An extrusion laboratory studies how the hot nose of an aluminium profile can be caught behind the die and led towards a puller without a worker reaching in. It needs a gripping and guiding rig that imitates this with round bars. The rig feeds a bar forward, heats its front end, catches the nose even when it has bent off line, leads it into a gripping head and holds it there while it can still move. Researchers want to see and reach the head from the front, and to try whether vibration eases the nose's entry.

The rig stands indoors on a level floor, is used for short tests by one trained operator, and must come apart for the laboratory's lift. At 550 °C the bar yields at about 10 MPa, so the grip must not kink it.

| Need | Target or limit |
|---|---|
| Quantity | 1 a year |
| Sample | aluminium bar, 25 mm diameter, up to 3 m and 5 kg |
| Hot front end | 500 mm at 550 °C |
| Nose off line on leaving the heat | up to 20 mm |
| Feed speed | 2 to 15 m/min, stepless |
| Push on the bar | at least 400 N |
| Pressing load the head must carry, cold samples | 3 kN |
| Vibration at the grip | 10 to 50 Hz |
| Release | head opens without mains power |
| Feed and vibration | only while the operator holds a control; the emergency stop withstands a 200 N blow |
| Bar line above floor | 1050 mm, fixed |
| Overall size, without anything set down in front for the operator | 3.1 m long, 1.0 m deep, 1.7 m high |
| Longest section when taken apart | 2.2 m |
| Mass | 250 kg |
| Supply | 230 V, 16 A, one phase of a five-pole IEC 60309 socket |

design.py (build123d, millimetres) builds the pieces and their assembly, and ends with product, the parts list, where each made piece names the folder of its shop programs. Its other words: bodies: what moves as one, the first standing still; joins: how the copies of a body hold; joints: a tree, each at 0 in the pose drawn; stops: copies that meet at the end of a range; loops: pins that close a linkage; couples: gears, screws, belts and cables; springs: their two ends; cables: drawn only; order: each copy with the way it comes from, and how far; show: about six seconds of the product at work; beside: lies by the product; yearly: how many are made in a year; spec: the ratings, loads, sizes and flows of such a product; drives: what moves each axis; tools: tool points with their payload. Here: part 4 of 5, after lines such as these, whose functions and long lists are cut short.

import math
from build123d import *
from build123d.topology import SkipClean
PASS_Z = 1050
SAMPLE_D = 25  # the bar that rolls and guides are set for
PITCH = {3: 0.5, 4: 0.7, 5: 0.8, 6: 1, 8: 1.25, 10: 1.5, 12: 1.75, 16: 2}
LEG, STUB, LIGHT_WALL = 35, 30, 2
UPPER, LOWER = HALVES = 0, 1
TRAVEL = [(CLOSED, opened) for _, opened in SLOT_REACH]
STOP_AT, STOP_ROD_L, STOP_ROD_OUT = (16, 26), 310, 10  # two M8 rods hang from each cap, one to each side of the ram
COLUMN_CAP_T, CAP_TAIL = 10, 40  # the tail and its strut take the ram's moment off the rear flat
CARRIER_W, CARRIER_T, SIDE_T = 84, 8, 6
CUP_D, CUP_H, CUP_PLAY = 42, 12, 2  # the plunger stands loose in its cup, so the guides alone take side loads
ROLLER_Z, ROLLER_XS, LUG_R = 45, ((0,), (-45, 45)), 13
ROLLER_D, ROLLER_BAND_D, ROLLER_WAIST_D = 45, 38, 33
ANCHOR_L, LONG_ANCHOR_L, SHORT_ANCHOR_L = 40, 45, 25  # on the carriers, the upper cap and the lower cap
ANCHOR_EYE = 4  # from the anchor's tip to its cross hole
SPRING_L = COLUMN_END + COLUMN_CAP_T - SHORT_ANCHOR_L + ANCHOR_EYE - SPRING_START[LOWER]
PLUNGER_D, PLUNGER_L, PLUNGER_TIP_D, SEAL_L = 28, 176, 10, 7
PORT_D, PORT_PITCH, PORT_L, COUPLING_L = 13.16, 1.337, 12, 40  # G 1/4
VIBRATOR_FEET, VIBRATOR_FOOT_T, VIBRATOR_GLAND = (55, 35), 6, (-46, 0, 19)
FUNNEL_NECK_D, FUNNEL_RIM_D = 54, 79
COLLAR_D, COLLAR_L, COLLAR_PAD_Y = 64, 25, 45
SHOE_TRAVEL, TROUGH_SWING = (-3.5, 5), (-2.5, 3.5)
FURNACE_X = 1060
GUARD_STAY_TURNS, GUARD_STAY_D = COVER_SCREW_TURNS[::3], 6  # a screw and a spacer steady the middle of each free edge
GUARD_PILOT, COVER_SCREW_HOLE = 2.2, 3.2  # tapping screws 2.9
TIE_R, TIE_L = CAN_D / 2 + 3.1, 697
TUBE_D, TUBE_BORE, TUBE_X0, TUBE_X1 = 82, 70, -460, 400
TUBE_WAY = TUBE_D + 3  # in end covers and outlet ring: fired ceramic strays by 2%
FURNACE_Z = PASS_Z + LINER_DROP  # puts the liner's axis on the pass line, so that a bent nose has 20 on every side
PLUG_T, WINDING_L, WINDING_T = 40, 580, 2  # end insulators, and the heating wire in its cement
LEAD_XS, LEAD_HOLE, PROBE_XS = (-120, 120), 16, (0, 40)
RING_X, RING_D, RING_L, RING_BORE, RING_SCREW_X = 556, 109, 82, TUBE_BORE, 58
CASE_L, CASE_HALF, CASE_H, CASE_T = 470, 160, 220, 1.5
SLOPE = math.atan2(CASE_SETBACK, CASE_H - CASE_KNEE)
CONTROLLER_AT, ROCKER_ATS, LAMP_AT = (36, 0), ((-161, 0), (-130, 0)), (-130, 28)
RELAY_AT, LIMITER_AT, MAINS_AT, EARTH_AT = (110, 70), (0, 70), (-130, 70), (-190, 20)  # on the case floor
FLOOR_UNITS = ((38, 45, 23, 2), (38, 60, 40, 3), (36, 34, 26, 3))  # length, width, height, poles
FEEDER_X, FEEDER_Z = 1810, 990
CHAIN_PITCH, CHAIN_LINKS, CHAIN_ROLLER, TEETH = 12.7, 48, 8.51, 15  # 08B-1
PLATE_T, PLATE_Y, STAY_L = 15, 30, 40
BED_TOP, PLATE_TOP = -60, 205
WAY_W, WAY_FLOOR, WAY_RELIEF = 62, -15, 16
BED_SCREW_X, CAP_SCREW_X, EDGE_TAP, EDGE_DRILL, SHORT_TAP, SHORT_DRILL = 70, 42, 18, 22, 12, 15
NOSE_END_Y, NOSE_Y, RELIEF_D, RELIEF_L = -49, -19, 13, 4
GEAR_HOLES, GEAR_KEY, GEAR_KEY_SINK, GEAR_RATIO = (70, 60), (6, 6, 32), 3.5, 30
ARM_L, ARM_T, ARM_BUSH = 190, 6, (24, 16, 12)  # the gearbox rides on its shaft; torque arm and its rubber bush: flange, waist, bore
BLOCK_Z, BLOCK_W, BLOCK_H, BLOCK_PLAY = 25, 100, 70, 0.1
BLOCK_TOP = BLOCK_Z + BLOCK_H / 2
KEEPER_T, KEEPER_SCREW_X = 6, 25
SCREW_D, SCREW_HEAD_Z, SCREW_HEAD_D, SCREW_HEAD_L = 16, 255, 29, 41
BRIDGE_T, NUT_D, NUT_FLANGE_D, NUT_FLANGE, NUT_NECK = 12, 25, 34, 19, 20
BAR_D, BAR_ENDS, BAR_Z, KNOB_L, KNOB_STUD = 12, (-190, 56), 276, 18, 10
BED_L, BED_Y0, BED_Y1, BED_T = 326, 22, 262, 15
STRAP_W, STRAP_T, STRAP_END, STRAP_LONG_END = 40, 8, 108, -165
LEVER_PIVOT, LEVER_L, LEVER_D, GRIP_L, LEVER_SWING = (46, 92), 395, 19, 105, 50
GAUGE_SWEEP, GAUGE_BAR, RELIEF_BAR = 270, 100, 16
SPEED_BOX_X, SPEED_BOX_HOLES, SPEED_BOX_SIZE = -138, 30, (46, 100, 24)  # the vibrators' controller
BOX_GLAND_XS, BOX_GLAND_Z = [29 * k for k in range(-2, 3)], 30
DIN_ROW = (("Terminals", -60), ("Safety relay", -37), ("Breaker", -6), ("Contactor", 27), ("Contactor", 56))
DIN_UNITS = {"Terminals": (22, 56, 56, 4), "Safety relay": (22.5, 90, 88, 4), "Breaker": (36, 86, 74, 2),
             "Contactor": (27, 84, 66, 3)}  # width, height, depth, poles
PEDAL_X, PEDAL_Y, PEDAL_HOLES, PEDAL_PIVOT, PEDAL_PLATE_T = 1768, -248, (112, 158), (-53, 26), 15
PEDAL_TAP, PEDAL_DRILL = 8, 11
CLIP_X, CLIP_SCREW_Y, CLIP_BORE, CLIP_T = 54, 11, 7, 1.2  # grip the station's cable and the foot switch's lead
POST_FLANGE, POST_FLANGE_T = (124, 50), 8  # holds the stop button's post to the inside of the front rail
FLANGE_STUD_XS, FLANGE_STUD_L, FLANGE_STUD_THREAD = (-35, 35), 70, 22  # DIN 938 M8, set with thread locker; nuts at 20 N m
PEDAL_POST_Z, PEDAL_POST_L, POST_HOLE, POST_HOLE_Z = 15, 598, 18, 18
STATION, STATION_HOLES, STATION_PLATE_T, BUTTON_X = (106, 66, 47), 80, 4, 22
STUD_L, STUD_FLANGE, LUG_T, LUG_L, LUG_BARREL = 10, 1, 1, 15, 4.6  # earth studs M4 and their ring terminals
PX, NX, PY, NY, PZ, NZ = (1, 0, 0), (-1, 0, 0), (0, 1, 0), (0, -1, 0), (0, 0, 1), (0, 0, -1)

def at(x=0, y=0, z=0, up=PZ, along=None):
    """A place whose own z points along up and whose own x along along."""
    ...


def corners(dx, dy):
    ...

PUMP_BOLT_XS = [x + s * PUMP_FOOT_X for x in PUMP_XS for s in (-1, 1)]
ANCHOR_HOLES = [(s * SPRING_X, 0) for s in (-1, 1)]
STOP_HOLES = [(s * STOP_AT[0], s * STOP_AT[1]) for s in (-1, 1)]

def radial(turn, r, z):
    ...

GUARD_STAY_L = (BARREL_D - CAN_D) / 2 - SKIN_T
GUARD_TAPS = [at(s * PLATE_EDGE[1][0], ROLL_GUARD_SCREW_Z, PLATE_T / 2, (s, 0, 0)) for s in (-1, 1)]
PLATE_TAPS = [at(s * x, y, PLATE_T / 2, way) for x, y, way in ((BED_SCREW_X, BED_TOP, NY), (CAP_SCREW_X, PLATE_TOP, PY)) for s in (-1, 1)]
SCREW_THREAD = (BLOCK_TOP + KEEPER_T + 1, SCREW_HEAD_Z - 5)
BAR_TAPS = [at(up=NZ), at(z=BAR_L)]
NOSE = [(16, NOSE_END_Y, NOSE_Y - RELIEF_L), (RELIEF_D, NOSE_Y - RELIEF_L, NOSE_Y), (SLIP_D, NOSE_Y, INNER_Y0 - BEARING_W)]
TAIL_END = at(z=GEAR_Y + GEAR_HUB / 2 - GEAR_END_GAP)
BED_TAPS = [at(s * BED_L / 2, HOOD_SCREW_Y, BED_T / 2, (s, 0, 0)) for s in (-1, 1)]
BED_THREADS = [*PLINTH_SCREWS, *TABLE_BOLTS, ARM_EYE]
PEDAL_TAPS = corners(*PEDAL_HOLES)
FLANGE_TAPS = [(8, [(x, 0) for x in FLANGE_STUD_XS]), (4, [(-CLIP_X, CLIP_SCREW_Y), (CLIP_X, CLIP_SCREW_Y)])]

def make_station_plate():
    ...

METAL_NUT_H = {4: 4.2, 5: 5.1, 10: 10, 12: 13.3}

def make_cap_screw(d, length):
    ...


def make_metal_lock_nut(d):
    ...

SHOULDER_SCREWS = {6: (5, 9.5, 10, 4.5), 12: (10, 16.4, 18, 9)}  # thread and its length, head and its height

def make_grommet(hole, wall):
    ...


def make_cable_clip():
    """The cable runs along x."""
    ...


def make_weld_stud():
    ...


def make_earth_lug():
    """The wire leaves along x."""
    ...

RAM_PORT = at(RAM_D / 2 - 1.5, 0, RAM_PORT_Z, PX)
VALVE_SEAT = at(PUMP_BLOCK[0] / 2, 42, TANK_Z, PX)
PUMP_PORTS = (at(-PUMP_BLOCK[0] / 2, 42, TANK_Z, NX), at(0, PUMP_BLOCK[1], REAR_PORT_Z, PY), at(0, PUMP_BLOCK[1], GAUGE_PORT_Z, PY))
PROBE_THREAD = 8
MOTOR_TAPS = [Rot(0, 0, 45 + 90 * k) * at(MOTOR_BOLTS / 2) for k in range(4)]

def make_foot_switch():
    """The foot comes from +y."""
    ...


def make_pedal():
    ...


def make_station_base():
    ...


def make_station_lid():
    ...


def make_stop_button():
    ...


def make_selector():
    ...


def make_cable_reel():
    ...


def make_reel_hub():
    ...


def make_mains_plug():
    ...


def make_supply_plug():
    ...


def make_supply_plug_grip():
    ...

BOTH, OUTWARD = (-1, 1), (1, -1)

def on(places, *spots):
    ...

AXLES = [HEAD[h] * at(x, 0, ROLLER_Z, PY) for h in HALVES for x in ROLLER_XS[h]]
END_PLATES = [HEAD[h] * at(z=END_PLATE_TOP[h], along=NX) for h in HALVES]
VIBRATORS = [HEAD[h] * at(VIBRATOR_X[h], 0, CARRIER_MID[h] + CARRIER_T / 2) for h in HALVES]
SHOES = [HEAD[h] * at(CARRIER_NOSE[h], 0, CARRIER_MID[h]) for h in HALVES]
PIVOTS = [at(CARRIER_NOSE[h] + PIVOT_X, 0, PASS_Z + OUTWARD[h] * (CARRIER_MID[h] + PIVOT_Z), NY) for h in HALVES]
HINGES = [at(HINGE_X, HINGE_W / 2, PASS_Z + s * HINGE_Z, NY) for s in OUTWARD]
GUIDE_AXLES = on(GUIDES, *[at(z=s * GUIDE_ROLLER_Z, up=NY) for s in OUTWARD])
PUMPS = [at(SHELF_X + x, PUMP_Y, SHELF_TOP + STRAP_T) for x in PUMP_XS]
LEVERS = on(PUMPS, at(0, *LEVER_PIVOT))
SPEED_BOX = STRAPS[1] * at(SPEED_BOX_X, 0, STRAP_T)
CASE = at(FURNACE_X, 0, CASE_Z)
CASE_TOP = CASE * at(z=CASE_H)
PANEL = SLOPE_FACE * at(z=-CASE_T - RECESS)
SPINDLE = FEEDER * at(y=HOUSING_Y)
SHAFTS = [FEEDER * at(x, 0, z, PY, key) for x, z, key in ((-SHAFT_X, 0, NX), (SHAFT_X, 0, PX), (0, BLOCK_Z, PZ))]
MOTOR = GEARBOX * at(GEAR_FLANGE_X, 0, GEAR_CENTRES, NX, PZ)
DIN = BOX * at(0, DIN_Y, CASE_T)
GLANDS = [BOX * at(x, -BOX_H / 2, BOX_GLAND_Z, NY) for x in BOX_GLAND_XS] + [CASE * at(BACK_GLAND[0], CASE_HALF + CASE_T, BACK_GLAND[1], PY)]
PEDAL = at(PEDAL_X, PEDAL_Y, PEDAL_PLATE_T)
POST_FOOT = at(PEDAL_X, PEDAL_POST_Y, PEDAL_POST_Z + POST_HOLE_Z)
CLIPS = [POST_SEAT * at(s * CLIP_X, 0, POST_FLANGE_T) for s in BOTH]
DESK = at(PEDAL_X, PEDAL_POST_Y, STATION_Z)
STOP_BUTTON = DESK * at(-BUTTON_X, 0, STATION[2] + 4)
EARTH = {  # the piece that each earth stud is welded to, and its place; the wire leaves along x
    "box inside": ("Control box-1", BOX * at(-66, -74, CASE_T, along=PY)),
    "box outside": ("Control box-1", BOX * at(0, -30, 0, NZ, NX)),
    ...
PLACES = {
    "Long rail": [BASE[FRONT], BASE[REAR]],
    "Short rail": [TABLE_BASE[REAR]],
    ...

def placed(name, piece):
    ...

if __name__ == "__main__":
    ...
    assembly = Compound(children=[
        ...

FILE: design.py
        *placed("Grommet", make_grommet(POST_HOLE, LIGHT_WALL)),  # Grommet
        *placed("Station plate", make_station_plate()),  # Station plate
        *placed("Foot switch", make_foot_switch()),  # Foot switch
        *placed("Pedal", make_pedal()),  # Pedal
        *placed("Foot switch screw", make_cap_screw(4, 8)),  # Foot switch screw
        *placed("Cable clip", make_cable_clip()),  # Cable clip
        *placed("Clip screw", make_cap_screw(4, 8)),  # Clip screw
        *placed("Station base", make_station_base()),  # Station base
        *placed("Station lid", make_station_lid()),  # Station lid
        *placed("Stop button", make_stop_button()),  # Stop button
        *placed("Selector", make_selector()),  # Selector
        *placed("Station screw", make_cap_screw(4, 12)),  # Station screw
        *placed("Cable reel", make_cable_reel()),  # Cable reel
        *placed("Reel hub", make_reel_hub()),  # Reel hub
        *placed("Mains plug", make_mains_plug()),  # Mains plug
        *placed("Supply plug", make_supply_plug()),  # Supply plug
        *placed("Supply plug grip", make_supply_plug_grip()),  # Supply plug grip
        *placed("Earth stud", make_weld_stud()),  # Earth stud
        *placed("Liner stud", make_weld_stud()),  # Liner stud
        *placed("Earth lug", make_earth_lug()),  # Earth lug
        *placed("Earth nut", make_metal_lock_nut(4)),  # Earth nut
    ])


# ================================================================ Pieces

MILD, SHEET, STAINLESS, C45, BRONZE = "mild steel S235", "steel DC01", "stainless steel 304", "steel C45", "phosphor bronze"
GREY, PALE, CREAM, BLACK, RED, YELLOW = "#9ba1a6 paint", "#b4babd paint", "#d6d2c2 paint", "#1d1e20 paint", "#c0241c paint", "#d9b410 paint"
S355, ALLOY = "structural steel S355", "alloy steel 42CrMo4"  # the alloy bar is bought quenched and tempered
YELLOW_ZINC = "#a8a67c zinc steel"  # masked wherever the hot sample slides


def made(material, finish, *names, **more):
    return {name: {"folder": name.lower().replace(" ", "_"), "material": material, "finish": finish, **more} for name in names}


def standard(size, *names, **more):
    return {name: {"bought": size, **more} for name in names}


def bought(sold_as, *parts):
    """parts: (name, material, finish, grams, threads...)"""
    return {name: {"bought": sold_as, "material": material, "finish": finish, "grams": grams, "threads": threads}
            for name, material, finish, grams, *threads in parts}


def tapped(d, place, length, pitch=None, male=False):
    """A thread that runs down from the place."""
    ends = [[round(v, 3) for v in (place * at(z=z)).position] for z in (0, -length)]
    return {"male": male, "d": d, "pitch": pitch or PITCH[d], "from": ends[0], "to": ends[1]}


def threaded(d, place, length, pitch=None):
    return tapped(d, place, length, pitch, True)


def spring_anchor(name, length, grams):
    return bought(f"hexagon head spring anchor bolt M8 x {length} with cross hole", (name, "steel", "zinc steel", grams, threaded(8, at(), length - 2 * ANCHOR_EYE)))


def metal_nut(name, d, grams):
    return name, "steel", "zinc steel", grams, tapped(d, at(z=METAL_NUT_H[d]), METAL_NUT_H[d])


NOSE_THREAD = threaded(16, at(z=NOSE[0][2]), NOSE[0][2] - NOSE_END_Y)
PIECES = {
    **made(MILD, GREY, "Long rail", "Short rail", "End rail", "Coupling rail", "Frame shim", "Mast", "Guide post", "Tube cap", "Beam",
           "Funnel arm", "Brace", "Column arm", "Stub", "Leg", "Stand rail", "Side rail", "Stand bearer", "Table front rail",
           "Table rear rail", "Table box rail", "Table bearer", "Shelf post", "Shelf tube", "Upper column", "Lower column",
           "Upper carrier plate", "Lower carrier plate", "Upper side plate", "Lower side plate", "Adjuster cheek", "Adjuster pad",
           "Adjuster bridge", "Funnel bracket", "Guide stem", "Guide cheek", "Guide tie", "Rail sleeve", "Post sleeve", "Arm sleeve", "Table sleeve", "Cap strut"),
    **made(MILD, GREY, "Front strap", "Rear strap", threads=[tapped(6, at(x, 0, STRAP_T), STRAP_T) for x in PUMP_BOLT_XS]),
    **made(S355, GREY, "Column cap", threads=[tapped(8, at(x, y, COLUMN_CAP_T), COLUMN_CAP_T) for x, y in ANCHOR_HOLES + STOP_HOLES]),
    **made(MILD, GREY, "End plate", threads=[tapped(8, at(x, y, CARRIER_T), CARRIER_T) for x, y in ANCHOR_HOLES]),
    **made(MILD, GREY, "Ram cup", threads=[tapped(5, at(CUP_D / 2, 0, CUP_H / 2, PX), (CUP_D - PLUNGER_D - CUP_PLAY) / 2)]),
    **made(C45, "steel", "Head roller", "Roller sleeve", "Axle sleeve", "Pivot sleeve", "Bearing spacer", "Roll spacer", "Roll hub"),
    **made("spring steel", "blackened steel", "Return spring"),
    **made(SHEET, YELLOW_ZINC, "Upper trough", "Lower trough"),
    **made(MILD, YELLOW_ZINC, "Upper fin", "Lower fin", "Fin rib"),
    **made(MILD, YELLOW_ZINC, "Outlet ring", threads=[tapped(10, radial(90 * k, RING_D / 2, RING_SCREW_X), (RING_D - TUBE_WAY) / 2) for k in range(4)]),
    **made(STAINLESS, "stainless steel", "Funnel", "Liner", "Inner can", "Saddle", "End cover", "Grease disc"),
    **made(STAINLESS, "stainless steel", "Funnel collar", threads=[tapped(10, at(COLLAR_PAD_Y, 0, COLLAR_L / 2, PX), COLLAR_PAD_Y - FUNNEL_NECK_D / 2)]),
    **made("brass C360", "brass", "Guide roller"),
    **made(SHEET, PALE, "Case hood", "Case floor", "Case end", "Case back", "Control box", "Control box lid"),
    **made(MILD, PALE, "Panel frame"),
    **made(SHEET, "#55595c paint", "Control panel"),
    **made(SHEET, CREAM, "Guard"),
    **made(MILD, CREAM, "Pedal post", "Station plate"),
    **made(MILD, CREAM, "Pedal plate", threads=[tapped(4, at(x, y, PEDAL_PLATE_T), PEDAL_TAP) for x, y in PEDAL_TAPS]),
    **made(MILD, BLACK, "Plinth rail", "Plinth side", "Slot shield", "Roll guard tube"),
    **made(S355, BLACK, "Torque arm", threads=[tapped(6, at(x, y, ARM_T), ARM_T) for x, y in corners(*GEAR_HOLES)]),
    **made(S355, BLACK, "Feeder bridge"),
    **made(SHEET, BLACK, "Chain guard", "Chain guard back", "Chain guard front", "Chain guard lip", "Roll guard", "Roll guard front"),
    **made(MILD, YELLOW, "Feeder bed", threads=[tapped(8, at(x, y, BED_T), BED_T) for x, y in BED_THREADS] + [tapped(6, place, SHORT_TAP) for place in BED_TAPS]),
    **made(MILD, BLACK, "Feeder plate", threads=[tapped(8, place, EDGE_TAP) for place in PLATE_TAPS] + [tapped(6, place, SHORT_TAP) for place in GUARD_TAPS]),
    **made(MILD, "blackened steel", "Feeder stay", threads=[tapped(8, at(z=STAY_L), STAY_L)]),
    **made(MILD, "blackened steel", "Slide block", threads=[tapped(6, at(s * KEEPER_SCREW_X, BLOCK_H / 2, 0, PY), SHORT_TAP) for s in BOTH]),
    **made(MILD, "zinc steel", "Roll washer"),
    **made("wear steel 450 HB", "steel", "Keeper"),
    **made(ALLOY, "zinc steel", "Tommy bar", threads=[tapped(5, place, SHORT_TAP) for place in BAR_TAPS]),
    **made(BRONZE, "bronze", "Pressure nut", threads=[tapped(SCREW_D, at(z=NUT_NECK), NUT_NECK + NUT_FLANGE)]),
    **made(ALLOY, "steel", "Pressure screw", threads=[threaded(SCREW_D, at(z=SCREW_THREAD[1]), SCREW_THREAD[1] - SCREW_THREAD[0])]),
    **made(C45, "steel", "Driven shaft", "Pressure shaft", threads=[NOSE_THREAD]),
    **made(C45, "steel", "Drive shaft", threads=[NOSE_THREAD, tapped(8, TAIL_END, EDGE_TAP)]),
    **made("PA6", "#efeee8 plastic", "Feed roll"),  # heat-stabilised cast bar; a soaking sample, up to 160 C here, lies on them with the nip slackened
    **made(MILD, GREY, "Short front rail", "Flange sleeve"),
    **made(MILD, CREAM, "Post flange", threads=[tapped(d, at(x, y, POST_FLANGE_T), POST_FLANGE_T) for d, centres in FLANGE_TAPS for x, y in centres]),

    **standard("ISO4017 M5x25", "Vibrator bolt"),
    **standard("ISO4017 M6x12", "Saddle bolt"),
    **standard("ISO4017 M6x16", "Motor bolt"),
    **standard("ISO4017 M6x30", "Pivot bolt"),
    **standard("ISO4017 M8x20", "Shaft end bolt"),
    **standard("ISO4017 M8x25", "Bridge screw"),
    **standard("ISO4017 M8x30", "Arm bolt"),
    **standard("ISO4017 M8x45", "Plinth screw"),
    **standard("ISO4017 M8x65", "Bracket bolt"),
    **standard("ISO4017 M8x80", "Table bolt"),
    **standard("ISO4017 M10x20", "Collar bolt"),
    **standard("ISO4017 M10x90", "Stem bolt"),
    **standard("ISO4017 M12x25", "Ram bolt"),
    **standard("ISO4017 M12x110", "Guide bolt"),
    **standard("ISO4017 M12x140", "Coupling bolt"),
    **standard("ISO4017 M16x25", "Leg bolt"),
    **standard("ISO4762 M4x8", "Foot switch screw", "Clip screw"),
    **standard("ISO4762 M4x10", "Unit screw", "Rail screw"),
    **standard("ISO4762 M4x12", "Station screw"),
    **standard("ISO4762 M6x12", "Pump screw", "Chain guard screw", "Gearbox screw", "Roll guard screw"),
    **standard("ISO4762 M6x16", "Speed controller screw", "Keeper screw"),
    **standard("ISO4762 M8x45", "Box bolt"),
    **standard("ISO4762 M12x110", "Axle bolt"),
    **standard("ISO10642 M8x30", "Bed screw", "Stay screw"),
    **standard("ISO4026 M5x8", "Cup screw"),
    **standard("ISO4026 M6x8", "Sprocket screw"),
    **standard("TAPPING 2.9x9.5", "Guard screw"),
    **standard("TAPPING 2.9x32", "Guard stay screw"),
    **standard("TAPPING 4.2x9.5", "Back screw", "Lid screw"),
    **standard("ISO4032 M4", "Panel nut", "Unit nut", "Rail nut"),
    **standard("ISO4032 M6", "Foot nut", "Bearer nut"),
    **standard("ISO4032 M8", "Table nut", "Box nut", "Rod nut"),
    **standard("ISO4032 M10", "Stem nut"),
    **standard("ISO4032 M12", "Coupling nut"),
    **standard("ISO7040 M5", "Vibrator nut"),
    **standard("ISO7040 M6", "Pivot nut"),
    **standard("ISO7040 M8", "Bracket nut", "Stop nut", "Post nut"),
    **standard("ISO7040 M16", "Roll nut"),
    **standard("DIN1587 M6", "Dome nut"),
    **standard("ISO7089 M6", "Pivot washer", "Saddle washer", "Bearer washer"),
    **standard("ISO7089 M10", "Slot washer", "Stem washer"),
    **standard("ISO7089 M12", "Ram washer", "Axle washer", "Shoulder washer", "Sleeve washer"),
    **standard("STUD M4x15", "Panel stud"),
    **standard(f"ROD M6x{TIE_L}", "Tie rod"),
    **standard(f"ROD M8x{STOP_ROD_L}", "Stop rod"),
    **standard("BEARING 6903", "Roller inner ring", "Roller outer ring"),
    **standard("BEARING 6005", "Inner ring", "Outer ring"),
    **standard("GLAND M16", "Gland"),

    **bought("all-metal prevailing torque nut ISO 7042 M12", metal_nut("Axle nut", 12, 16), metal_nut("Guide nut", 12, 16)),
    **bought("all-metal prevailing torque nut DIN 980 M10", metal_nut("Slot nut", 10, 11)),
    **bought("all-metal prevailing torque nut ISO 7042 M5", metal_nut("Hinge nut", 5, 1.2)),
    **bought("all-metal prevailing torque nut DIN 980 M4", metal_nut("Earth nut", 4, 0.8)),
    **bought("earthing weld stud M4 x 10 with contact flange, copper plated", ("Earth stud", MILD, "copper plated steel", 0.9, threaded(4, at(z=STUD_L), STUD_L - 2))),
    **bought("earthing weld stud M4 x 10 with contact flange, stainless A2", ("Liner stud", STAINLESS, "stainless steel", 0.9, threaded(4, at(z=STUD_L), STUD_L - 2))),
    **bought("bare ring terminal 2.5 mm2, M4, nickel plated", ("Earth lug", "copper", "nickel", 1.2)),
    **bought("brass-tipped set screw M10 x 16", ("Ring screw", "steel", "blackened steel", 8, threaded(10, at(), 16))),  # 2 N m on the ceramic
    **bought("taper roller bearing 32005, 25 x 47 x 15",
             ("Taper cup", "bearing steel 100Cr6", "ground steel", 36), ("Taper cone", "bearing steel 100Cr6", "ground steel", 74)),
    **bought("anti-vibration collar 24 x 7, spigot 16, bore 12, NR", ("Arm bush", "rubber NR", "black rubber", 2)),
    **bought("spacer sleeve 12 x 8.4 x 14, zinc steel", ("Arm bush sleeve", "steel", "zinc steel", 6.3)),
    **bought(f"spacer sleeve {GUARD_STAY_D} x {COVER_SCREW_HOLE} x {GUARD_STAY_L:g}, stainless steel", ("Guard stay", STAINLESS, "stainless steel", 3.8)),
    **bought("flat sealing ring DIN 7603 14 x 18 x 1.5, copper, for G 1/4", ("Sealing ring", "copper", "copper", 1.3)),
    **bought(f"stud DIN 938 M8 x {FLANGE_STUD_L}, 8.8",
             ("Flange stud", "steel", "zinc steel", 28, threaded(8, at(), POST_FLANGE_T), threaded(8, at(z=FLANGE_STUD_L), FLANGE_STUD_THREAD))),
    **bought("nylon P-clip for a 7 mm cable, M4", ("Cable clip", "PA6", "black plastic", 0.7)),
    **bought("silicone grommet for an 8 mm hole, 8 x 5, 1 mm panel, 200 C", ("Cover grommet", "silicone", "black rubber", 0.4)),
    **bought("self-clinching nut M6, hardened stainless steel, for stainless sheet to 90 HRB",
             ("Clinch nut", "hardened stainless steel", "stainless steel", 2.3, tapped(6, at(z=4), 4.9))),
    **bought("gland lock nut M16 x 1.5", ("Gland nut", "brass", "nickel", 8, tapped(16, at(z=5), 5, 1.5))),
    **bought("hexagon weld nut DIN 929 M16, unplated", ("Leg nut", MILD, GREY, 29, tapped(16, at(z=13), 13))),
    **bought("large or penny washer ISO7093 M12, 37 x 3, zinc steel", ("Guide washer", "steel", "zinc steel", 22)),
    **bought("heavy washer DIN 6340 M8, 23 x 4, tempered steel", ("End washer", "steel", "blackened steel", 11.3)),
    **spring_anchor("Spring anchor", ANCHOR_L, 19),
    **spring_anchor("Long spring anchor", LONG_ANCHOR_L, 21),
    **spring_anchor("Short spring anchor", SHORT_ANCHOR_L, 14),
    **bought("shoulder screw 6 x 20, M5, ISO 7379, 12.9", ("Hinge screw", "steel", "blackened steel", 8.2, threaded(5, at(), SHOULDER_SCREWS[6][1]))),
    **bought("shoulder screw 12 x 100, M10, ISO 7379, 12.9", ("Slot bolt", "steel", "blackened steel", 114, threaded(10, at(), SHOULDER_SCREWS[12][1]))),
    **bought("parallel key DIN6885 A 8 x 7 x 20, steel C45", ("Roll key", C45, "steel", 8), ("Sprocket key", C45, "steel", 8)),
    **bought("parallel key DIN6885 A 6 x 6 x 32, steel C45", ("Gearbox key", C45, "steel", 8.7)),
    **bought("cylindrical knob 15 x 18 with M5 stud", ("Bar knob", "PA6", "black plastic", 5, threaded(5, at(), KNOB_STUD))),
    **bought("open rubber grommet for an 18 mm hole in 2 mm", ("Grommet", "rubber", "black rubber", 1)),
    **bought("single-acting hydraulic cylinder, 28 mm plunger, 100 stroke, 4 t, G 1/4",
             ("Ram barrel", "steel", RED, 1250, tapped(12, at(up=NZ), 15), tapped(PORT_D, RAM_PORT, PORT_L, PORT_PITCH)),
             ("Ram collar", "steel", "blackened steel", 90), ("Ram plunger", "steel", "chrome", 860), ("Ram seal", "TPU", "blue plastic", 3)),
    **bought(f"hydraulic pump, hand, 0.7 l tank, relief valve 10 to 60 bar, set to {RELIEF_BAR}, release valve",
             ("Pump", "steel", RED, 3900, *[tapped(PORT_D, port, PORT_L, PORT_PITCH) for port in PUMP_PORTS]),
             ("Release valve", "steel", RED, 60), ("Pump lever", "steel", RED, 700), ("Pump grip", "rubber", "black rubber", 35)),
    **bought("hydraulic hose end G 1/4 swivel male, crimped on DN6 hose EN 854 2TE, 75 bar",
             ("Hose end", "steel", "zinc steel", 45, threaded(PORT_D, at(), PORT_L, PORT_PITCH))),
    **bought(f"pressure gauge 63, 0 to {GAUGE_BAR} bar, G1/4 below",
             ("Gauge stem", "brass", "brass", 38, threaded(PORT_D, at(), PORT_L - 1, PORT_PITCH)), ("Gauge case", MILD, BLACK, 77),
             ("Gauge dial", "aluminium", "white paint", 3.8), ("Gauge pointer", "aluminium", BLACK, 0.1)),
    **bought("screw plug DIN 908 G 1/4", ("Port plug", "steel", "zinc steel", 15, threaded(PORT_D, at(), PORT_L, PORT_PITCH))),
    **bought("micro vibration motor 230 V three-phase, 20 W, 3000 rpm, 90 N",
             ("Vibrator housing", "aluminium", BLACK, 420), ("Vibrator cap", "stainless steel", "stainless steel", 28), ("Vibrator rotor", "steel", "steel", 195)),
    **bought("vibrator frequency controller 230 V, 10 to 50 Hz, 2 x 0.5 A, fused, with 24 V enable input",
             ("Speed controller", "aluminium", BLACK, 220, *[tapped(6, at(s * SPEED_BOX_HOLES / 2, up=NZ), 12) for s in BOTH])),
    **bought("rubber buffer type A, 25 x 20, studs M6 x 18",
             ("Rubber foot", "rubber", "black rubber", 9), ("Foot stud", "zinc steel", "zinc steel", 9.9, threaded(6, at(z=18), 18))),
    **bought("wound alumina tube heating element 82 x 70 x 860, 230 V 2000 W",
             ("Work tube", "alumina ceramic", "#ece8dc ceramic", 3400), ("Winding", "FeCrAl heating wire in refractory cement", "white ceramic", 750)),
    **bought("ceramic fibre pipe section 198 x 86 x 603, 1260 C", ("Insulation", "ceramic fibre", "white ceramic", 2900)),
    **bought("ceramic fibre board ring 198 x 82 x 40, 1260 C", ("End insulator", "ceramic fibre", "white ceramic", 330)),
    **bought("steatite lead-through bush 22 x 6 x 30", ("Lead bush", "ceramic", "white ceramic", 24)),
    **bought("type K thermocouple in a closed 4 mm alumina sheath, M6 gland",
             ("Thermocouple", "stainless steel", "stainless steel", 10, threaded(6, at(), PROBE_THREAD)), ("Probe sheath", "alumina ceramic", "white ceramic", 3)),
    **bought("furnace temperature controller 1/16 DIN, 230 V, type K, 12 V output",
             ("Controller", "ABS", "black plastic", 130), ("Controller display", "PC", "#c8ccd0 plastic", 1), ("Controller clip", "ABS", "white plastic", 7)),
    **bought("snap-in rocker switch, green, 1-pole, 10 A 250 V", ("Mains switch", "PA6", "#1f6b45 plastic", 4)),
    **bought("snap-in rocker switch, 1-pole, 10 A 250 V", ("Rocker switch", "PA6", "black plastic", 4)),
    **bought("neon pilot lamp M10, 230 V 0.3 W",
             ("Heat lamp", "PC", "red plastic", 4, threaded(10, at(), 14, 0.75)), ("Lamp nut", "brass", "nickel", 2, tapped(10, at(z=3), 3, 0.75))),
    **bought("solid state relay 25 A 230 V, input 3 to 32 V", ("Solid state relay", "PBT-GF30", "black plastic", 90)),
    **bought("safety temperature limiter, type K, thermal cut-out 16 A 230 V", ("Temperature limiter", "PC", "grey plastic", 120)),
    **bought("mains terminal block, 3 poles, with fuse 10 A", ("Mains terminal", "PA6", "white plastic", 40)),
    **bought("sprocket 08B-1, 15 teeth, bore 25, keyway 8", ("Sprocket", C45, "blackened steel", 303, tapped(6, at(22.5, 0, 14, PX), 6.7))),
    **bought(f"roller chain 08B-1, simplex, {CHAIN_LINKS} pitches", ("Chain", "steel", "blackened steel", 420)),
    **bought("worm gearbox size 40, 30:1, hollow shaft 18, IEC 71 B14, 45 N m",
             ("Gearbox", "aluminium", BLACK, 1400), ("Gearbox wheel", "bronze", "bronze", 560), ("Gearbox worm", "steel", "steel", 340)),
    **bought("three-phase motor, frame 71 B14, 370 W, 1370 rpm, with built-on frequency inverter 230 V, 2.5 A, safe torque off, speed knob",
             ("Motor", "aluminium", BLACK, 3700, *[tapped(6, place, 11) for place in MOTOR_TAPS]),
             ("Motor cowl", "steel", BLACK, 180), ("Motor rotor", "steel", "steel", 2100), ("Inverter", "aluminium", BLACK, 1600)),
    **bought("top-hat rail EN 60715 35 x 7.5, 152 long", ("DIN rail", "steel", "zinc steel", 56)),
    **bought("DIN rail terminal block, two tiers, 8 ways with earth, 24 A", ("Terminals", "PA6", "grey plastic", 70)),
    **bought("safety relay 230 V, two channels 24 V, feedback loop, monitored start, 24 V 0.1 A auxiliary output", ("Safety relay", "PA6", "yellow plastic", 200)),
    **bought("contactor 2 poles 25 A with mirror contact, coil 230 V", ("Contactor", "PA6", "grey plastic", 160)),
    **bought("residual current circuit breaker with overcurrent trip, 1 pole and neutral, C16, 30 mA, type F", ("Breaker", "PA6", "white plastic", 200)),
    **bought("hooded safety foot switch, momentary, 3 NO with forced opening, 10 A 250 V", ("Foot switch", "ABS", "#e8770f plastic", 483), ("Pedal", "ABS", "grey plastic", 56)),
    **bought("control station 106 x 66, latching emergency stop 2 NC and selector switch",
             ("Station base", "ABS", "black plastic", 75, *[tapped(4, at(s * STATION_HOLES / 2, up=NZ), 10) for s in BOTH]),
             ("Station lid", "ABS", "#d8a012 plastic", 80), ("Stop button", "PA6", "red plastic", 14), ("Selector", "PA6", "black plastic", 7)),
    **bought("cable reel with four earthed sockets, 230 V 16 A, thermal cut-out", ("Cable reel", "PP", "black plastic", 1100), ("Reel hub", "PP", "#8e1f1a plastic", 9)),
    **bought("mains plug CEE 7/7, 16 A", ("Mains plug", "PVC", "black plastic", 45)),
    **bought("plug IEC 60309, 400 V 16 A, five poles", ("Supply plug", "PA6", "#a8281e plastic", 110), ("Supply plug grip", "PA6", "white plastic", 60)),
}

# ================================================================ Bodies and joins


def copies(*items):
    """A piece's name stands for all its copies."""
    names = []
    for item in items:
        if isinstance(item, list):
            names += item
        elif item in PLACES:
            names += [f"{item}-{k + 1}" for k in range(len(PLACES[item]))]
        else:
            names.append(item)
    return names


def share(k, of, *items):
    """The k-th of so many equal shares of each item's copies."""
    return [copy for item in map(copies, items) for copy in item[k * len(item) // of:(k + 1) * len(item) // of]]


def paired(kind, many, few):
    """Each of the few with its share of the many."""
    few = copies(few)
    return [[copy, other, kind] for k, other in enumerate(few) for copy in share(k, len(few), many)]


def crossed(kind, first, second):
    return [[a, b, kind] for a in copies(first) for b in copies(second)]


def earthing(*names):
    """Stud, ring terminal and nut of these earth points."""
    return [f"Earth {piece}-{list(EARTH).index(name) + 1}" for name in names for piece in ("stud", "lug", "nut")]


HALF = ("Upper", "Lower")
CARRIER_ANCHORS, CAP_ANCHORS = copies("Spring anchor"), copies("Long spring anchor", "Short spring anchor")
ROLLERS_OF = ((0,), (1, 2))
ROLLS = ("drive roll", "driven roll", "pressure roll")
ROLL_SHAFTS = copies("Drive shaft", "Driven shaft", "Pressure shaft")
STAND_SIDES, TABLE_SIDES = copies("Side rail")[:2], copies("Side rail-3", "Table box rail")
TABLE_RAILS = copies("Table front rail", "Table rear rail")
SHORT_RAILS = copies("Short front rail", "Short rail")
DIN_COPIES = copies(*DIN_UNITS)
GAUGE = ("Gauge stem", "Gauge case", "Gauge dial", "Gauge pointer")

BODIES = {"frame": ["Long rail-1"]}
for h, half in enumerate(HALF):
    axles = [copy for k in ROLLERS_OF[h] for copy in share(k, 3, "Roller inner ring", "Roller sleeve", "Axle bolt", "Axle washer", "Axle nut")]
    BODIES[f"{half.lower()} carrier"] = copies(f"{half} carrier plate", f"{half} side plate", axles, earthing(f"{half.lower()} carrier"), share(
        h, 2, "End plate", "Ram cup", "Cup screw", "Shoulder washer", "Slot washer", "Slot bolt", "Slot nut", CARRIER_ANCHORS,
        "Ram plunger", "Ram seal", "Vibrator housing", "Vibrator cap", "Vibrator bolt", "Vibrator nut"))
    BODIES[f"{half.lower()} vibrator"] = share(h, 2, "Vibrator rotor")
    BODIES[f"{half.lower()} adjuster"] = share(h, 2, "Adjuster cheek", "Adjuster pad", "Adjuster bridge", "Pivot sleeve", "Pivot washer", "Pivot bolt", "Pivot nut")
    BODIES[f"{half.lower()} trough"] = copies(f"{half} trough", f"{half} fin", share(h, 2, "Fin rib"))
    BODIES[f"pump lever {h + 1}"] = share(h, 2, "Pump lever", "Pump grip")
    BODIES[f"release valve {h + 1}"] = share(h, 2, "Release valve")
    BODIES[f"gauge {h + 1}"] = share(h, 2, "Gauge pointer")
for k, roll in enumerate(ROLLS):
    BODIES[f"head roller {k + 1}"] = share(k, 3, "Head roller", "Roller outer ring")
    BODIES[roll] = share(k, 3, ROLL_SHAFTS, "Roll spacer", "Roll key", "Roll hub", "Feed roll", "Roll washer", "Roll nut")
    BODIES[roll] += share(k, 2, "Inner ring", "Sprocket", "Sprocket key", "Sprocket screw")
BODIES["drive roll"] += copies("Gearbox key", "Gearbox wheel", "End washer-2", "Shaft end bolt")
BODIES["pressure roll"] += copies("Taper cone", "Grease disc", "Bearing spacer")
BODIES.update({f"guide roller {k + 1}": [copy] for k, copy in enumerate(copies("Guide roller"))})
BODIES.update({
    "motor rotor": copies("Motor rotor", "Gearbox worm"),
    "slide block": copies("Slide block", "Keeper", "Keeper screw", "Taper cup"),
    "hand screw": copies("Pressure screw"),
    "tommy bar": copies("Tommy bar", "Bar knob"),
    "pedal": copies("Pedal"),
    "stop button": copies("Stop button"),
    "selector": copies("Selector"),
})

# Welds are MAG fillets on tube and plate, TIG on sheet and stainless; those round the crush sleeves are dressed flush.
# Carriers, guides and adjusters are welded with their sleeves bolted in as spacers. All cut edges are deburred.
# The four column flats are welded clamped to one straight spacer bar, 84.8 wide, that runs through both halves of the head.
# Screws in tapped holes of the head and the feeder are set with thread locker.
JOINS = [
    *crossed("weld", "Long rail", ["End rail-1", "Coupling rail-1"]),
    *crossed("weld", SHORT_RAILS, ["End rail-2", "Coupling rail-2"]),
    *paired("weld", "Rail sleeve", "Coupling rail"),
    *paired("weld", "Flange sleeve", "Short front rail"),
    *paired("weld", copies("Post sleeve", "Arm sleeve"), copies("Guide post", "Funnel arm")),
    *paired("weld", copies("Table sleeve")[:-2], copies("Table bearer", "Table rear rail", "Table box rail", "Plinth rail")),
    *paired("weld", copies("Table sleeve")[-2:], "Plinth side"),
    *paired("weld", "Stub", copies("Long rail", SHORT_RAILS)),
    *paired("weld", copies("Mast", "Guide post", "Shelf post"), ["Long rail-2", "Coupling rail-1", "End rail-2", "End rail-1"]),
    *paired("weld", "Tube cap", copies("Mast", "Guide post")),
    *crossed("weld", copies("Beam", "Brace", "Column arm"), "Mast"),
    *crossed("weld", copies("Funnel arm", "Brace"), "Beam"),
    *paired("weld", "Column arm", ["Upper column-2", "Lower column-2"]),
    *paired("weld", copies("Upper column", "Lower column"), "Column cap"),
    *paired("weld", "Cap strut", "Column cap"),
    *paired("weld", "Cap strut", copies("Column arm")[1::2]),
    *crossed("weld", copies("Shelf post", "Front strap", "Rear strap"), "Shelf tube"),
    *crossed("weld", copies("Stand rail", "Stand bearer"), STAND_SIDES),
    *crossed("weld", copies(TABLE_RAILS, "Table bearer"), TABLE_SIDES),
    *paired("weld", "Leg", copies("Stand rail", TABLE_RAILS)),
    *paired("weld", "Leg nut", "Leg"),
    *paired("weld", copies("Upper side plate", "Lower side plate"), copies("Upper carrier plate", "Lower carrier plate")),
    *paired("weld", copies("Upper side plate", "Lower side plate"), "End plate"),
    *paired("weld", "Ram cup", "End plate"),
    *paired("press", "Roller outer ring", "Head roller"),
    *[join for h in HALVES for join in crossed("weld", share(h, 2, "Adjuster pad", "Adjuster bridge"), share(h, 2, "Adjuster cheek"))],
    *paired("weld", copies("Upper trough", "Lower trough"), copies("Upper fin", "Lower fin")),
    *paired("weld", "Fin rib", copies("Upper fin", "Lower fin")),
    *paired("weld", "Funnel", "Funnel collar"),
    *[join for k in range(2) for join in crossed("weld", share(k, 2, "Guide tie"), share(k, 2, "Guide cheek"))],
    *paired("weld", "Guide stem", copies("Guide tie")[::2]),
    *crossed("weld", "Case end", copies("Case hood", "Case floor")),
    *paired("weld", "Case floor", "Case hood"),
    *paired("weld", "Saddle", "Inner can"),
    *paired("press", "Panel stud", "Case hood"),  # self-clinching, as are the nuts
    *paired("press", "Clinch nut", "Saddle"),
    *paired("press", "Pump grip", "Pump lever"),
    *paired("snap", copies("Mains switch", "Rocker switch"), "Control panel"),
    *paired("glue", "End insulator-1", "Work tube"),  # refractory cement, at the outlet only so that the tube can grow 3 mm
    *paired("glue", "Winding", "Work tube"),  # by its own cement
    *paired("rests", "Liner", "Work tube"),
    *crossed("weld", "Plinth rail", "Plinth side"),
    *paired("press", "Pressure nut", "Feeder bridge"),
    *paired("press", copies("Inner ring", "Taper cone"), ROLL_SHAFTS),
    *paired("press", "Roll hub", "Feed roll"),
    *paired("weld", copies("Chain guard back", "Chain guard front", "Chain guard lip"), "Chain guard"),
    *paired("weld", copies("Roll guard front", "Roll guard tube"), "Roll guard"),
    *paired("weld", "Slot shield", "Torque arm"),
    *paired("snap", DIN_COPIES, "DIN rail"),
    *crossed("weld", copies("Post flange", "Station plate"), "Pedal post"),  # all round; flush beside the grommets
    *paired("press", "Mains plug", "Cable reel"),  # plugged in, and held by the socket's contacts
    *paired("weld", "Earth stud", [piece for piece, _ in EARTH.values()]),
    *paired("weld", "Liner stud", "Liner"),
]

# ================================================================ Motion


def point(place, x=0, y=0, z=0):
    return [round(v, 3) for v in (place * at(x, y, z)).position]


def joint(name, kind, base, place, axis, moves=None, **more):
    return {"name": name, "type": kind, "on": base, "moves": moves or name, "at": point(place), "axis": list(axis), **more}


BLOCK_RANGE = [WAY_FLOOR - BLOCK_TOP + BLOCK_H, PLATE_TOP - NUT_FLANGE - BLOCK_TOP - KEEPER_T]
BAR_RANGE = [s * SCREW_HEAD_D / 2 - end for s, end in zip(BOTH, BAR_ENDS)][::-1]
GRIP_FORCE = round(RELIEF_BAR / 10 * math.pi * PLUNGER_D ** 2 / 4)  # 985; less the springs, under 800 N reach the sample, which at 550 C would kink at 1160 N
RAM_FORCE, FEED_TORQUE = 3442, 45  # what the springs leave at 60 bar, the valves' highest setting, for cold samples; the gearbox's rating
VALVE_OPEN, SELECTOR_THROW, PEDAL_THROW = 180, 45, 3.3
SCREW_FEED = PITCH[SCREW_D] / 360
GRIP = SAMPLE_D / 2 + ROLLER_BAND_D / 2 - ROLLER_Z  # each carrier's stroke onto the sample
NIP, NIP_FORCE = 0.5, 2000  # a quarter turn past touching the sample; the rolls then push with 500 N, and the closed head drags with 200 N

# Legs, guide stems, upper guide rollers, stop nuts and the pivots in the adjusters' slots are set with a spanner.
JOINTS, STOPS, LOOPS, SPRINGS, DRIVES = [], [], [], [], []

for h, half in enumerate(name.lower() for name in HALF):
    s, carrier = OUTWARD[h], f"{half} carrier"
    JOINTS += [
        joint(carrier, "slide", "frame", END_PLATES[h], (0, 0, s), range=list(TRAVEL[h])),
        joint(f"{half} vibrator", "hinge", carrier, PLACES["Vibrator rotor"][h], (0, s, 0)),
        joint(f"{half} trough", "hinge", "frame", HINGES[h], (0, s, 0), range=list(TROUGH_SWING)),
        joint(f"{half} adjuster", "slide", carrier, SHOES[h], PX, range=list(SHOE_TRAVEL)),
        *[joint(f"head roller {k + 1}", "hinge", carrier, AXLES[k], (0, s, 0)) for k in ROLLERS_OF[h]],
        joint(f"pump lever {h + 1}", "hinge", "frame", LEVERS[h], NX, range=[0, LEVER_SWING], holds_by="hand"),
        joint(f"release valve {h + 1}", "hinge", "frame", PUMPS[h] * VALVE_SEAT, PX, range=[0, VALVE_OPEN]),
        joint(f"gauge {h + 1}", "hinge", "frame", PLACES["Gauge pointer"][h], NZ, range=[0, GAUGE_SWEEP], holds_by="load"),
    ]
    ends = [share(h, 2, "End plate", "Stop nut")[:2], [share(h, 2, "Slot bolt")[1], f"{HALF[h]} column-1"]]
    STOPS += [{"joint": carrier, "at": end, "between": pair} for end, pair in zip(TRAVEL[h], ends)]
    STOPS += [{"joint": f"pump lever {h + 1}", "at": end, "between": share(h, 2, "Pump lever", "Pump")} for end in (0, LEVER_SWING)]
    LOOPS += [{"between": [f"{half} trough", f"{half} adjuster"], "at": point(PIVOTS[h]), "axis": list(PY)}]
    SPRINGS += [{"copy": copy, "from": [carrier, point(place)], "to": ["frame", point(place, z=SPRING_L)]}
                for copy, place in zip(share(h, 2, "Return spring"), PLACES["Return spring"][2 * h:])]
    DRIVES += [
        {"joint": carrier, "by": share(h, 2, "Ram barrel", "Ram plunger"), "rated": GRIP_FORCE, "peak": RAM_FORCE, "speed": 4},
        {"joint": f"{half} vibrator", "by": share(h, 2, "Vibrator housing", "Vibrator rotor"), "rated": 0.06, "peak": 0.12, "speed": 18000},
    ]
JOINTS += [
    *[joint(f"guide roller {k + 1}", "hinge", "frame", place, (0, OUTWARD[k % 2], 0)) for k, place in enumerate(GUIDE_AXLES)],
    joint("feed", "hinge", "frame", SHAFTS[0], NY, "drive roll"),
    joint("driven roll", "hinge", "frame", SHAFTS[1], NY),
    joint("motor rotor", "hinge", "frame", MOTOR, PX),
    joint("slide block", "slide", "frame", SPINDLE, PZ, range=BLOCK_RANGE),
    joint("hand screw", "hinge", "slide block", SPINDLE, PZ, range=[z / SCREW_FEED for z in BLOCK_RANGE]),
    joint("tommy bar", "slide", "hand screw", SPINDLE * at(z=BAR_Z), PX, range=BAR_RANGE, holds_by="hand"),
    joint("pressure roll", "hinge", "slide block", SHAFTS[2], PY),
    joint("pedal", "hinge", "frame", PEDAL * at(0, *PEDAL_PIVOT), NX, range=[0, PEDAL_THROW]),
    joint("stop button", "slide", "frame", STOP_BUTTON, NZ, range=[0, 5]),
    joint("selector", "hinge", "frame", PLACES["Selector"][0], PZ, range=[-SELECTOR_THROW, SELECTOR_THROW]),
]
STOPS += [{"joint": "slide block", "at": end, "between": pair}
          for end, pair in zip(BLOCK_RANGE, (["Slide block-1", "Feeder plate-1"], ["Keeper-1", "Pressure nut-1"]))]
STOPS += [{"joint": "tommy bar", "at": end, "between": [knob, "Pressure screw-1"]} for end, knob in zip(BAR_RANGE[::-1], copies("Bar knob"))]
COUPLES = [
    {"follows": "driven roll", "drive": "feed", "between": ["Sprocket-2", "Sprocket-1"], "belt": "Chain-1"},
    {"follows": "motor rotor", "drive": "feed", "ratio": GEAR_RATIO, "between": ["Gearbox worm-1", "Gearbox wheel-1"], "unit": True},
    {"follows": "slide block", "drive": "hand screw", "ratio": SCREW_FEED, "between": ["Pressure nut-1", "Pressure screw-1"]},
]
DRIVES += [{"joint": "feed", "by": ["Motor-1", "Motor rotor-1"], "rated": FEED_TORQUE, "peak": 80, "speed": 302}]  # 7 to 55 Hz give 2 to 15 m/min

OPEN_FEEDER = (2 * (PASS_Z - FEEDER_Z) - BLOCK_Z - NIP) / SCREW_FEED
RUNNING = {"feed": 360, "pressure roll": 360, "upper vibrator": 7920, "lower vibrator": 7920,
           **{f"head roller {k}": 900 for k in (1, 2, 3)}, **{f"guide roller {k}": 1490 for k in (1, 2, 3, 4)}}
VENTED, SHUT = ({f"release valve {k}": turn for k in (1, 2)} for turn in (VALVE_OPEN, 0))
PRESSED, RELEASED = ({f"gauge {k}": GAUGE_SWEEP * bar / GAUGE_BAR for k in (1, 2)} for bar in (RELIEF_BAR, 0))
SHOW = [
    {"move": VENTED, "seconds": 0.2},
    {"move": {"hand screw": OPEN_FEEDER, "upper carrier": TRAVEL[UPPER][1], "lower carrier": TRAVEL[LOWER][1]}, "seconds": 1.6},
    {"move": {**SHUT, "pump lever 1": LEVER_SWING, "pump lever 2": LEVER_SWING}, "seconds": 0.6},
    {"move": {**PRESSED, "pump lever 1": 0, "pump lever 2": 0, "upper carrier": GRIP, "lower carrier": GRIP}, "seconds": 1},
    {"move": {"selector": SELECTOR_THROW, "pedal": PEDAL_THROW}, "seconds": 0.2},
    {"move": RUNNING, "seconds": 2.2, "steady": True},
    {"move": {**VENTED, **RELEASED, "selector": 0, "pedal": 0, "upper carrier": 0, "lower carrier": 0}, "seconds": 0.6},
]

# ================================================================ Order of assembly


def put(way, travel, *items):
    return [{"put": copies(*items), "from": list(way), "travel": travel}]


def each(way, travel, *items):
    return [step for copy in copies(*items) for step in put(way, travel, copy)]


def axis_of(copy):
    name, number = copy.rsplit("-", 1)
    return Plane(PLACES[name][int(number) - 1]).z_dir


def fit(travel, *items):
    """Each copy comes along its own axis, from behind if the travel is negative."""
    return [step for copy in copies(*items) for step in put([round(v, 4) for v in axis_of(copy) * math.copysign(1, travel)], abs(travel), copy)]


def fit_unit(travel, parts):
    """The parts of one bought unit come together, along the axis of the first."""
    return [step | {"put": parts} for step in fit(travel, parts[0])]


def through_back(travel, *items):
    """In through the furnace case's open back, then along the copy's own axis."""
    return [{"put": [copy], "path": [list(axis_of(copy) * travel), [0, 2 * CASE_HALF, 0]]} for copy in copies(*items)]


def group(name, way, travel, *steps):
    """What is built aside, and then put in as one."""
    return [{"group": name, "steps": sum(steps, [])}] + put(way, travel, f"@{name}")


def carrier_steps(h):
    half, out = HALF[h], (0, 0, OUTWARD[h])
    inward = (0, 0, -OUTWARD[h])
    steps = (put(out, 10, f"{half} carrier plate") + put(NY, 30, f"{half} side plate-1") + put(PY, 30, f"{half} side plate-2")
             + each(out, 30, share(h, 2, "End plate", "Ram cup")))
    for k in ROLLERS_OF[h]:
        bearings = [fit_unit(20, share(n, 6, "Roller inner ring", "Roller outer ring")) for n in (2 * k, 2 * k + 1)]
        steps += group(f"head roller {k + 1}", inward, 60, fit(10, share(k, 3, "Head roller")), *bearings, fit(50, share(k, 3, "Roller sleeve")))
        steps += fit(120, share(k, 3, "Axle bolt", "Axle washer", "Axle nut"))
    steps += put(out, 30, share(h, 2, "Ram barrel", "Ram collar", "Ram plunger", "Ram seal"))
    return steps + fit(45, share(h, 2, "Cup screw", CARRIER_ANCHORS)) + fit(15, earthing(f"{half.lower()} carrier"))


def trough_steps(h):
    out, (front, rear) = (0, 0, OUTWARD[h]), share(h, 2, "Fin rib")[::OUTWARD[h]]
    adjuster = group(f"adjuster {h + 1}", NX, 50, each(PX, 50, share(h, 2, "Adjuster pad", "Adjuster cheek")), put(out, 20, share(h, 2, "Adjuster bridge")))
    return (put(out, 10, f"{HALF[h]} trough") + put(out, 20, f"{HALF[h]} fin") + put(NY, 40, front) + put(PY, 40, rear)
            + fit(40, share(h, 2, "Pivot sleeve")) + adjuster + fit(50, share(h, 2, "Pivot washer", "Pivot bolt", "Pivot nut")))


def shaft_steps(k):
    """The bearings go on from both ends, up to the collar."""
    return fit(10, ROLL_SHAFTS[k]) + put(NY, 100, share(2 * k, 4, "Inner ring", "Outer ring")) + put(PY, 180, share(2 * k + 1, 4, "Inner ring", "Outer ring"))


PANEL_WAY = [[0, 45 * math.cos(SLOPE), -45 * math.sin(SLOPE)], [0, 2 * CASE_HALF, 0]]
ORDER = sum([
    each(PZ, 70, "Long rail-1", "End rail-1", "Coupling rail-1", "Long rail-2"),
    each(PZ, 20, "Mast", "Tube cap-1", "Guide post-1", "Tube cap-2", share(0, 2, "Stub"), "Shelf post", "Shelf tube", "Front strap", "Rear strap"),
    each(PX, 60, "Beam", "Funnel arm"),
    fit(70, share(0, 2, "Rail sleeve", "Post sleeve"), "Arm sleeve"),
    each(NY, 60, "Brace", "Column arm", "Cap strut", "Upper column-2", "Lower column-2", "Column cap", "Upper column-1", "Lower column-1"),
    group("table base", PX, 50, each(PZ, 70, "Short front rail", "End rail-2", "Coupling rail-2", "Short rail"),
          each(PZ, 20, "Guide post-2", "Tube cap-3", share(1, 2, "Stub")), fit(70, share(1, 2, "Rail sleeve", "Post sleeve"), "Flange sleeve")),
    put(PZ, 60, "Frame shim"),
    fit(150, "Coupling bolt", "Coupling nut"),
    *[group(f"guide {k + 1}", PX, 40, each(PZ, 20, share(k, 2, "Guide stem"), f"Guide tie-{2 * k + 1}"), each(PX, 40, share(k, 2, "Guide cheek")),
            put(PZ, 20, f"Guide tie-{2 * k + 2}")) for k in range(2)],
    fit(90, "Stem washer", "Stem bolt", "Stem nut"),
    group("stand", PZ, 400, each(PZ, 40, "Stand rail-1", STAND_SIDES, "Stand rail-2", "Stand bearer"), each(NZ, 20, share(0, 2, "Leg")), fit(20, share(0, 2, "Leg nut"))),
    group("table", PZ, 400, each(PZ, 40, "Table front rail", TABLE_SIDES, "Table rear rail", "Table bearer"), each(NZ, 20, share(1, 2, "Leg")),
          fit(40, share(1, 2, "Leg nut"), share(0, 2, "Table sleeve"))),
    fit(30, "Leg bolt", earthing("leg top", "leg foot", "stub", "table base", "base", "upper arm", "lower arm")),
    *[group(f"guide roller {k + 1}", NX, 50, fit(80, share(k, 4, "Guide roller", "Axle sleeve", "Sleeve washer"))) for k in range(4)],
    fit(120, "Guide washer", "Guide bolt", "Guide nut"),

    *[group(f"{HALF[h].lower()} carrier", NX, 200, carrier_steps(h)) for h in HALVES],
    fit(150, "Ram washer", "Ram bolt", share(0, 4, "Sealing ring"), share(0, 2, "Hose end")),
    fit(130, "Shoulder washer", "Slot bolt", "Slot washer", "Slot nut"),
    fit(70, CAP_ANCHORS),
    fit(320, "Stop rod"),
    [{"put": [nut], "path": [list(axis_of(nut) * 37), [120 * BOTH[k % 2], 0, 0]]} for k, nut in enumerate(copies("Stop nut"))],
    fit(20, "Rod nut"),
    put(NX, 80, copies("Return spring")[::2]),
    put(PX, 80, copies("Return spring")[1::2]),
    *[put(NX, 100, share(h, 2, "Vibrator housing", "Vibrator cap", "Vibrator rotor")) for h in HALVES],
    fit(28, "Vibrator bolt"),
    fit(14, "Vibrator nut"),
    group("funnel and trough", PX, 60, put(PX, 10, "Funnel collar"), put(PX, 40, "Funnel"),
          *[group(f"{HALF[h].lower()} trough", (0, 0, OUTWARD[h]), 80, trough_steps(h)) for h in (LOWER, UPPER)],
          fit(40, "Hinge screw", "Hinge nut"), put(PY, 20, "Funnel bracket"), fit(30, "Collar bolt")),
    fit(70, "Bracket bolt", "Bracket nut"),
    *[put(PZ, 30, share(k, 2, "Pump", "Release valve", "Pump lever", "Pump grip")) for k in range(2)],
    fit(20, "Pump screw", "Speed controller", "Speed controller screw"),
    fit(14, copies("Sealing ring")[2:]),
    *[fit_unit(14, share(k, 2, *GAUGE)) for k in range(2)],
    fit(14, "Port plug", share(1, 2, "Hose end")),

    group("furnace", PZ, 300,
          put(PZ, 10, "Case hood"), fit(-20, "Panel stud"), fit(15, earthing("hood")),
          group("case floor", NZ, 40, fit(15, "Case floor", earthing("floor", "case"))), put(NX, 20, "Case end-1"), put(PX, 20, "Case end-2"),
          group("barrel", PZ, 50,
                put(PZ, 10, "Saddle"), fit(30, "Clinch nut", "Lead bush"), put(PZ, 30, "Inner can"),
                put(PX, 700, "Insulation"), put(PX, 900, "Work tube", "Winding"), fit(250, "End insulator"),
                put(PX, 700, "Guard"), put(PX, 400, "Guard stay"), fit(40, "Guard stay screw"),
                fit(-150, "End cover"), fit(720, "Tie rod"), fit(20, "Dome nut", "Guard screw", "Cover grommet"),
                group("liner", PX, 900, put(PX, 10, "Liner"), fit(15, "Liner stud", copies("Earth lug")[-1], copies("Earth nut")[-1])),
                put(NX, 50, "Outlet ring"), fit(20, "Ring screw")),
          through_back(115, "Saddle washer", "Saddle bolt"),
          [step | {"put": share(k, 2, "Thermocouple", "Probe sheath")} for k, step in enumerate(through_back(115, "Thermocouple"))],
          [{"group": "panel", "steps": fit(10, "Control panel", "Panel frame") + fit(40, "Mains switch", "Rocker switch", "Heat lamp", "Lamp nut", earthing("panel"))
            + put(axis_of("Controller-1"), 100, "Controller", "Controller display") + fit(100, "Controller clip")},
           {"put": ["@panel"], "path": PANEL_WAY}],
          fit(12, "Panel nut"),
          *[put(NZ, 30, share(k, 4, "Rubber foot", "Foot stud")) for k in range(4)],
          through_back(50, "Foot nut", "Solid state relay", "Temperature limiter", "Mains terminal"),
          through_back(50, "Unit screw"), fit(20, "Unit nut"),
          group("case back", PY, 30, fit(20, "Case back", copies("Gland")[-1], copies("Gland nut")[-1])), fit(20, "Back screw")),
    fit(45, "Bearer washer", "Bearer nut"),

    group("feeder", PZ, 300,
          put(PZ, 10, "Feeder plate-1"), fit(40, "Feeder stay", share(0, 2, "Stay screw")),
          *[group(ROLLS[k], PY, 140, shaft_steps(k)) for k in range(2)],
          group("slide block", PY, 140, put(PZ, 10, "Slide block"),
                group("pressure shaft", PY, 150, fit(10, "Pressure shaft"), put(NY, 160, "Grease disc-2"), put(NY, 150, "Taper cone-2", "Taper cup-2"),
                      put(NY, 140, "Bearing spacer")),
                put(NY, 110, "Taper cone-1", "Taper cup-1"), put(NY, 100, "Grease disc-1")),
          put(PY, 180, "Feeder plate-2"), fit(40, share(1, 2, "Stay screw")),
          group("bridge", PZ, 180, put(PZ, 10, "Feeder bridge"), put(NZ, 30, "Pressure nut"), put(PZ, 200, "Pressure screw"), put(NY, 40, "Keeper"),
                fit(20, "Keeper screw")),
          fit(30, "Bridge screw"), put(NX, 100, "Tommy bar"), fit(20, "Bar knob"),
          put(NZ, 20, "Feeder bed"), fit(40, "Bed screw"),
          fit(-90, "Roll spacer"), fit(12, "Roll key", "Sprocket key"),
          *[group(f"feed roll {k + 1}", NY, 80, fit(50, share(k, 3, "Feed roll", "Roll hub"))) for k in range(3)], fit(30, "Roll washer", "Roll nut"),
          fit(-170, "Sprocket"), fit(12, "Sprocket screw", "Gearbox key"), [{"put": copies("Chain"), "in_place": "opened"}],
          group("gearbox", PY, 110, each(PZ, 20, "Torque arm", "Slot shield"), fit(20, "Arm bush", "Arm bush sleeve"),
                put(PZ, 20, "Gearbox", "Gearbox wheel", "Gearbox worm"), fit(120, "Gearbox screw")),
          fit(40, "End washer", "Shaft end bolt", "Arm bolt"),
          put(PX, 40, "Motor", "Motor cowl", "Motor rotor", "Inverter"), fit(17, "Motor bolt"),
          group("chain guard", PZ, 125, put(PZ, 10, "Chain guard"), put(NY, 10, "Chain guard front"), put(PY, 10, "Chain guard back"), put(PZ, 10, "Chain guard lip")), fit(20, "Chain guard screw"),
          group("plinth", NZ, 20, each(PZ, 40, "Plinth rail-1", "Plinth side", "Plinth rail-2"), fit(40, share(1, 2, "Table sleeve"))), fit(50, "Plinth screw")),
    fit(85, "Table bolt"),
    fit(20, "Table nut"),
    group("roll guard", NY, 170, put(NY, 10, "Roll guard"), put(NY, 20, "Roll guard front"), fit(40, "Roll guard tube")),
    fit(20, "Roll guard screw"),

    group("control box", PX, 30, fit(10, "Control box"), fit(100, earthing("box inside", "box outside")),
          fit(100, "DIN rail"), fit(12, "Rail screw", "Rail nut", copies("Gland")[:-1], copies("Gland nut")[:-1]), fit(100, DIN_COPIES)),
    fit(110, "Box bolt"),
    fit(20, "Box nut"),
    put(PX, 30, "Control box lid"),
    fit(20, "Lid screw"),
    group("pedal stand", PY, 80, each(PY, 20, "Post flange", "Pedal post"), put(PZ, 20, "Station plate"), fit(20, "Flange stud", "Grommet"),
          put(PZ, 20, "Station base", "Station lid", "Stop button", "Selector"), fit(15, "Station screw", "Cable clip", "Clip screw")),
    fit(20, "Post nut"),
    group("foot switch", PZ, 70, put(PZ, 20, "Pedal plate"), put(PZ, 30, "Foot switch", "Pedal"), fit(15, "Foot switch screw")),
    put(PZ, 100, "Cable reel", "Reel hub"),
    fit(30, "Mains plug"),
    put(axis_of("Supply plug-1"), 30, "Supply plug", "Supply plug grip"),
], [])

# ================================================================ Hoses and cables


def leaves(place, z=0, body="frame"):
    return [body, point(place, z=z), list(Plane(place).z_dir)]


def enters(place, z=0, body="frame"):
    return leaves(place * at(z=z, up=NZ), 0, body)


def cable(d, *way, finish="black rubber"):
    """Bare points of the way lie on the frame and take their direction from their neighbours."""
    spots = [Vector(p[1] if isinstance(p, list) else p) for p in way]
    through = [p if isinstance(p, list) else ["frame", list(spots[k]), list(((spots[k + 1] - spots[k]).normalized() + (spots[k] - spots[k - 1]).normalized()).normalized())]
               for k, p in enumerate(way)]
    return {"d": d, "finish": finish, "through": through}


def straight(*spots):
    """A run that lies straight between two points."""
    way = (Vector(spots[1]) - Vector(spots[0])).normalized()
    return [["frame", list(spot), list(way)] for spot in spots]


def hank(x, y, z, wide, high, turns, step):
    """Spare cable hung up in loops, from the top round to the right."""
    return [(x + wide / 2 * math.sin(k * math.pi / 2), y + k * step / 4, z + high / 2 * math.cos(k * math.pi / 2)) for k in range(round(4 * turns) + 1)]


def coil(x, y, wide, deep, turns, d):
    """Spare cable laid on the floor, from the front round to the left."""
    return [(x - wide / 2 * math.sin(k * math.pi / 2), y - deep / 2 * math.cos(k * math.pi / 2), d / 2 + k * d / 4) for k in range(round(4 * turns) + 1)]


def din_port(unit, side, z):
    """On the top (side 1) or the bottom of a unit in the control box."""
    name, x = DIN_ROW[unit]
    return DIN * at(x, side * DIN_UNITS[name][1] / 2, z, (0, side, 0))


def box_wire(first, second, z):
    """Over the tops of two units."""
    a, b = DIN_ROW[first][1], DIN_ROW[second][1]
    way = math.copysign(7, b - a)
    run = straight(*[point(DIN, x, 78, z) for x in (a + way, b - way)])
    return cable(4, leaves(din_port(first, 1, z)), *run, enters(din_port(second, 1, z)), finish="grey plastic")


def from_box(gland, unit):
    return leaves(din_port(unit, -1, BOX_GLAND_Z - CASE_T)), leaves(GLANDS[gland], -10), leaves(GLANDS[gland], 30)


def terminal(unit, pole, side):
    long, wide, high, poles = FLOOR_UNITS[unit]
    return CASE * at(*(RELAY_AT, LIMITER_AT, MAINS_AT)[unit], CASE_T) * at((pole - (poles - 1) / 2) * long / poles, side * (wide - 12) / 2, high - 4)


def case_wire(first, second, colour="brown", d=2.5):
    """From terminal to terminal in a bow."""
    bow = (Vector(point(first, z=30)) + Vector(point(second, z=30))) / 2
    return cable(d, leaves(first), bow, enters(second), finish=f"{colour} plastic")


def heater_tail(start, end):
    """In ceramic beads, up through the saddle and along the insulation's channel to one end of the winding."""
    x, s, under = LEAD_XS[end], BOTH[end], FURNACE_Z - TUBE_D / 2 - WINDING_T
    return cable(3, leaves(start), leaves(CASE_TOP * at(x), -30), leaves(CASE_TOP * at(x), 64), leaves(at(FURNACE_X + x + 14 * s, 0, under - 5, (s, 0, 0))),
                 leaves(at(FURNACE_X + s * WINDING_L / 2, 0, under - 1.5, (s, 0, 0))), finish="white ceramic")


def up_the_post(s):
    """Through a clip and the hole at the post's foot, and up to a contact block of the station."""
    return (enters(CLIPS[BOTH.index(s)] * at(z=CLIP_BORE / 2 + CLIP_T + 0.1, up=(s, 0, 0))),
            enters(POST_FOOT * at(s * STUB / 2, up=(s, 0, 0))), leaves(POST_FOOT * at(0, s * 4), 25), leaves(DESK * at(0, s * 4), 8),
            enters(DESK * at(s * (BUTTON_X - 11), s * 4, 28, (-s, 0, 0))))


def lug(stud):
    """Where the wire leaves an earth stud's ring terminal."""
    return stud * at(LUG_L, 0, STUD_FLANGE + LUG_BARREL / 2 + 0.1, PX)


def earth_wire(*way):
    return cable(3, *way, finish="green yellow plastic")


LUGS = {name: lug(stud) for name, (_, stud) in EARTH.items()}
SSR, LIMITER, MAINS = range(3)
TERMINALS, RELAY, BREAKER, FIRST_CONTACTOR, SECOND_CONTACTOR = range(5)
LIVE, NEUTRAL = (terminal(MAINS, pole, -1) for pole in (0, 2))
ROCKERS = [[place * at(0, s * 5, -20, NZ) for s in BOTH] for place in PLACES["Mains switch"] + PLACES["Rocker switch"]]
LAMP = [PANEL * at(*LAMP_AT) * at(s * 2.5, 0, -30, NZ) for s in BOTH]
REGULATOR = [[PANEL * at(*CONTROLLER_AT) * at(s * 17, 6.2 * (k - 2.5), -80, NZ) for k in range(6)] for s in BOTH]
SPEED_BOX_LEADS = [SPEED_BOX * at(x, -SPEED_BOX_SIZE[1] / 2, SPEED_BOX_SIZE[2] / 2, NY) for x in (-15, -5, 5, 15)]
VIBRATOR_LEADS = on(VIBRATORS, at(*VIBRATOR_GLAND, NX))
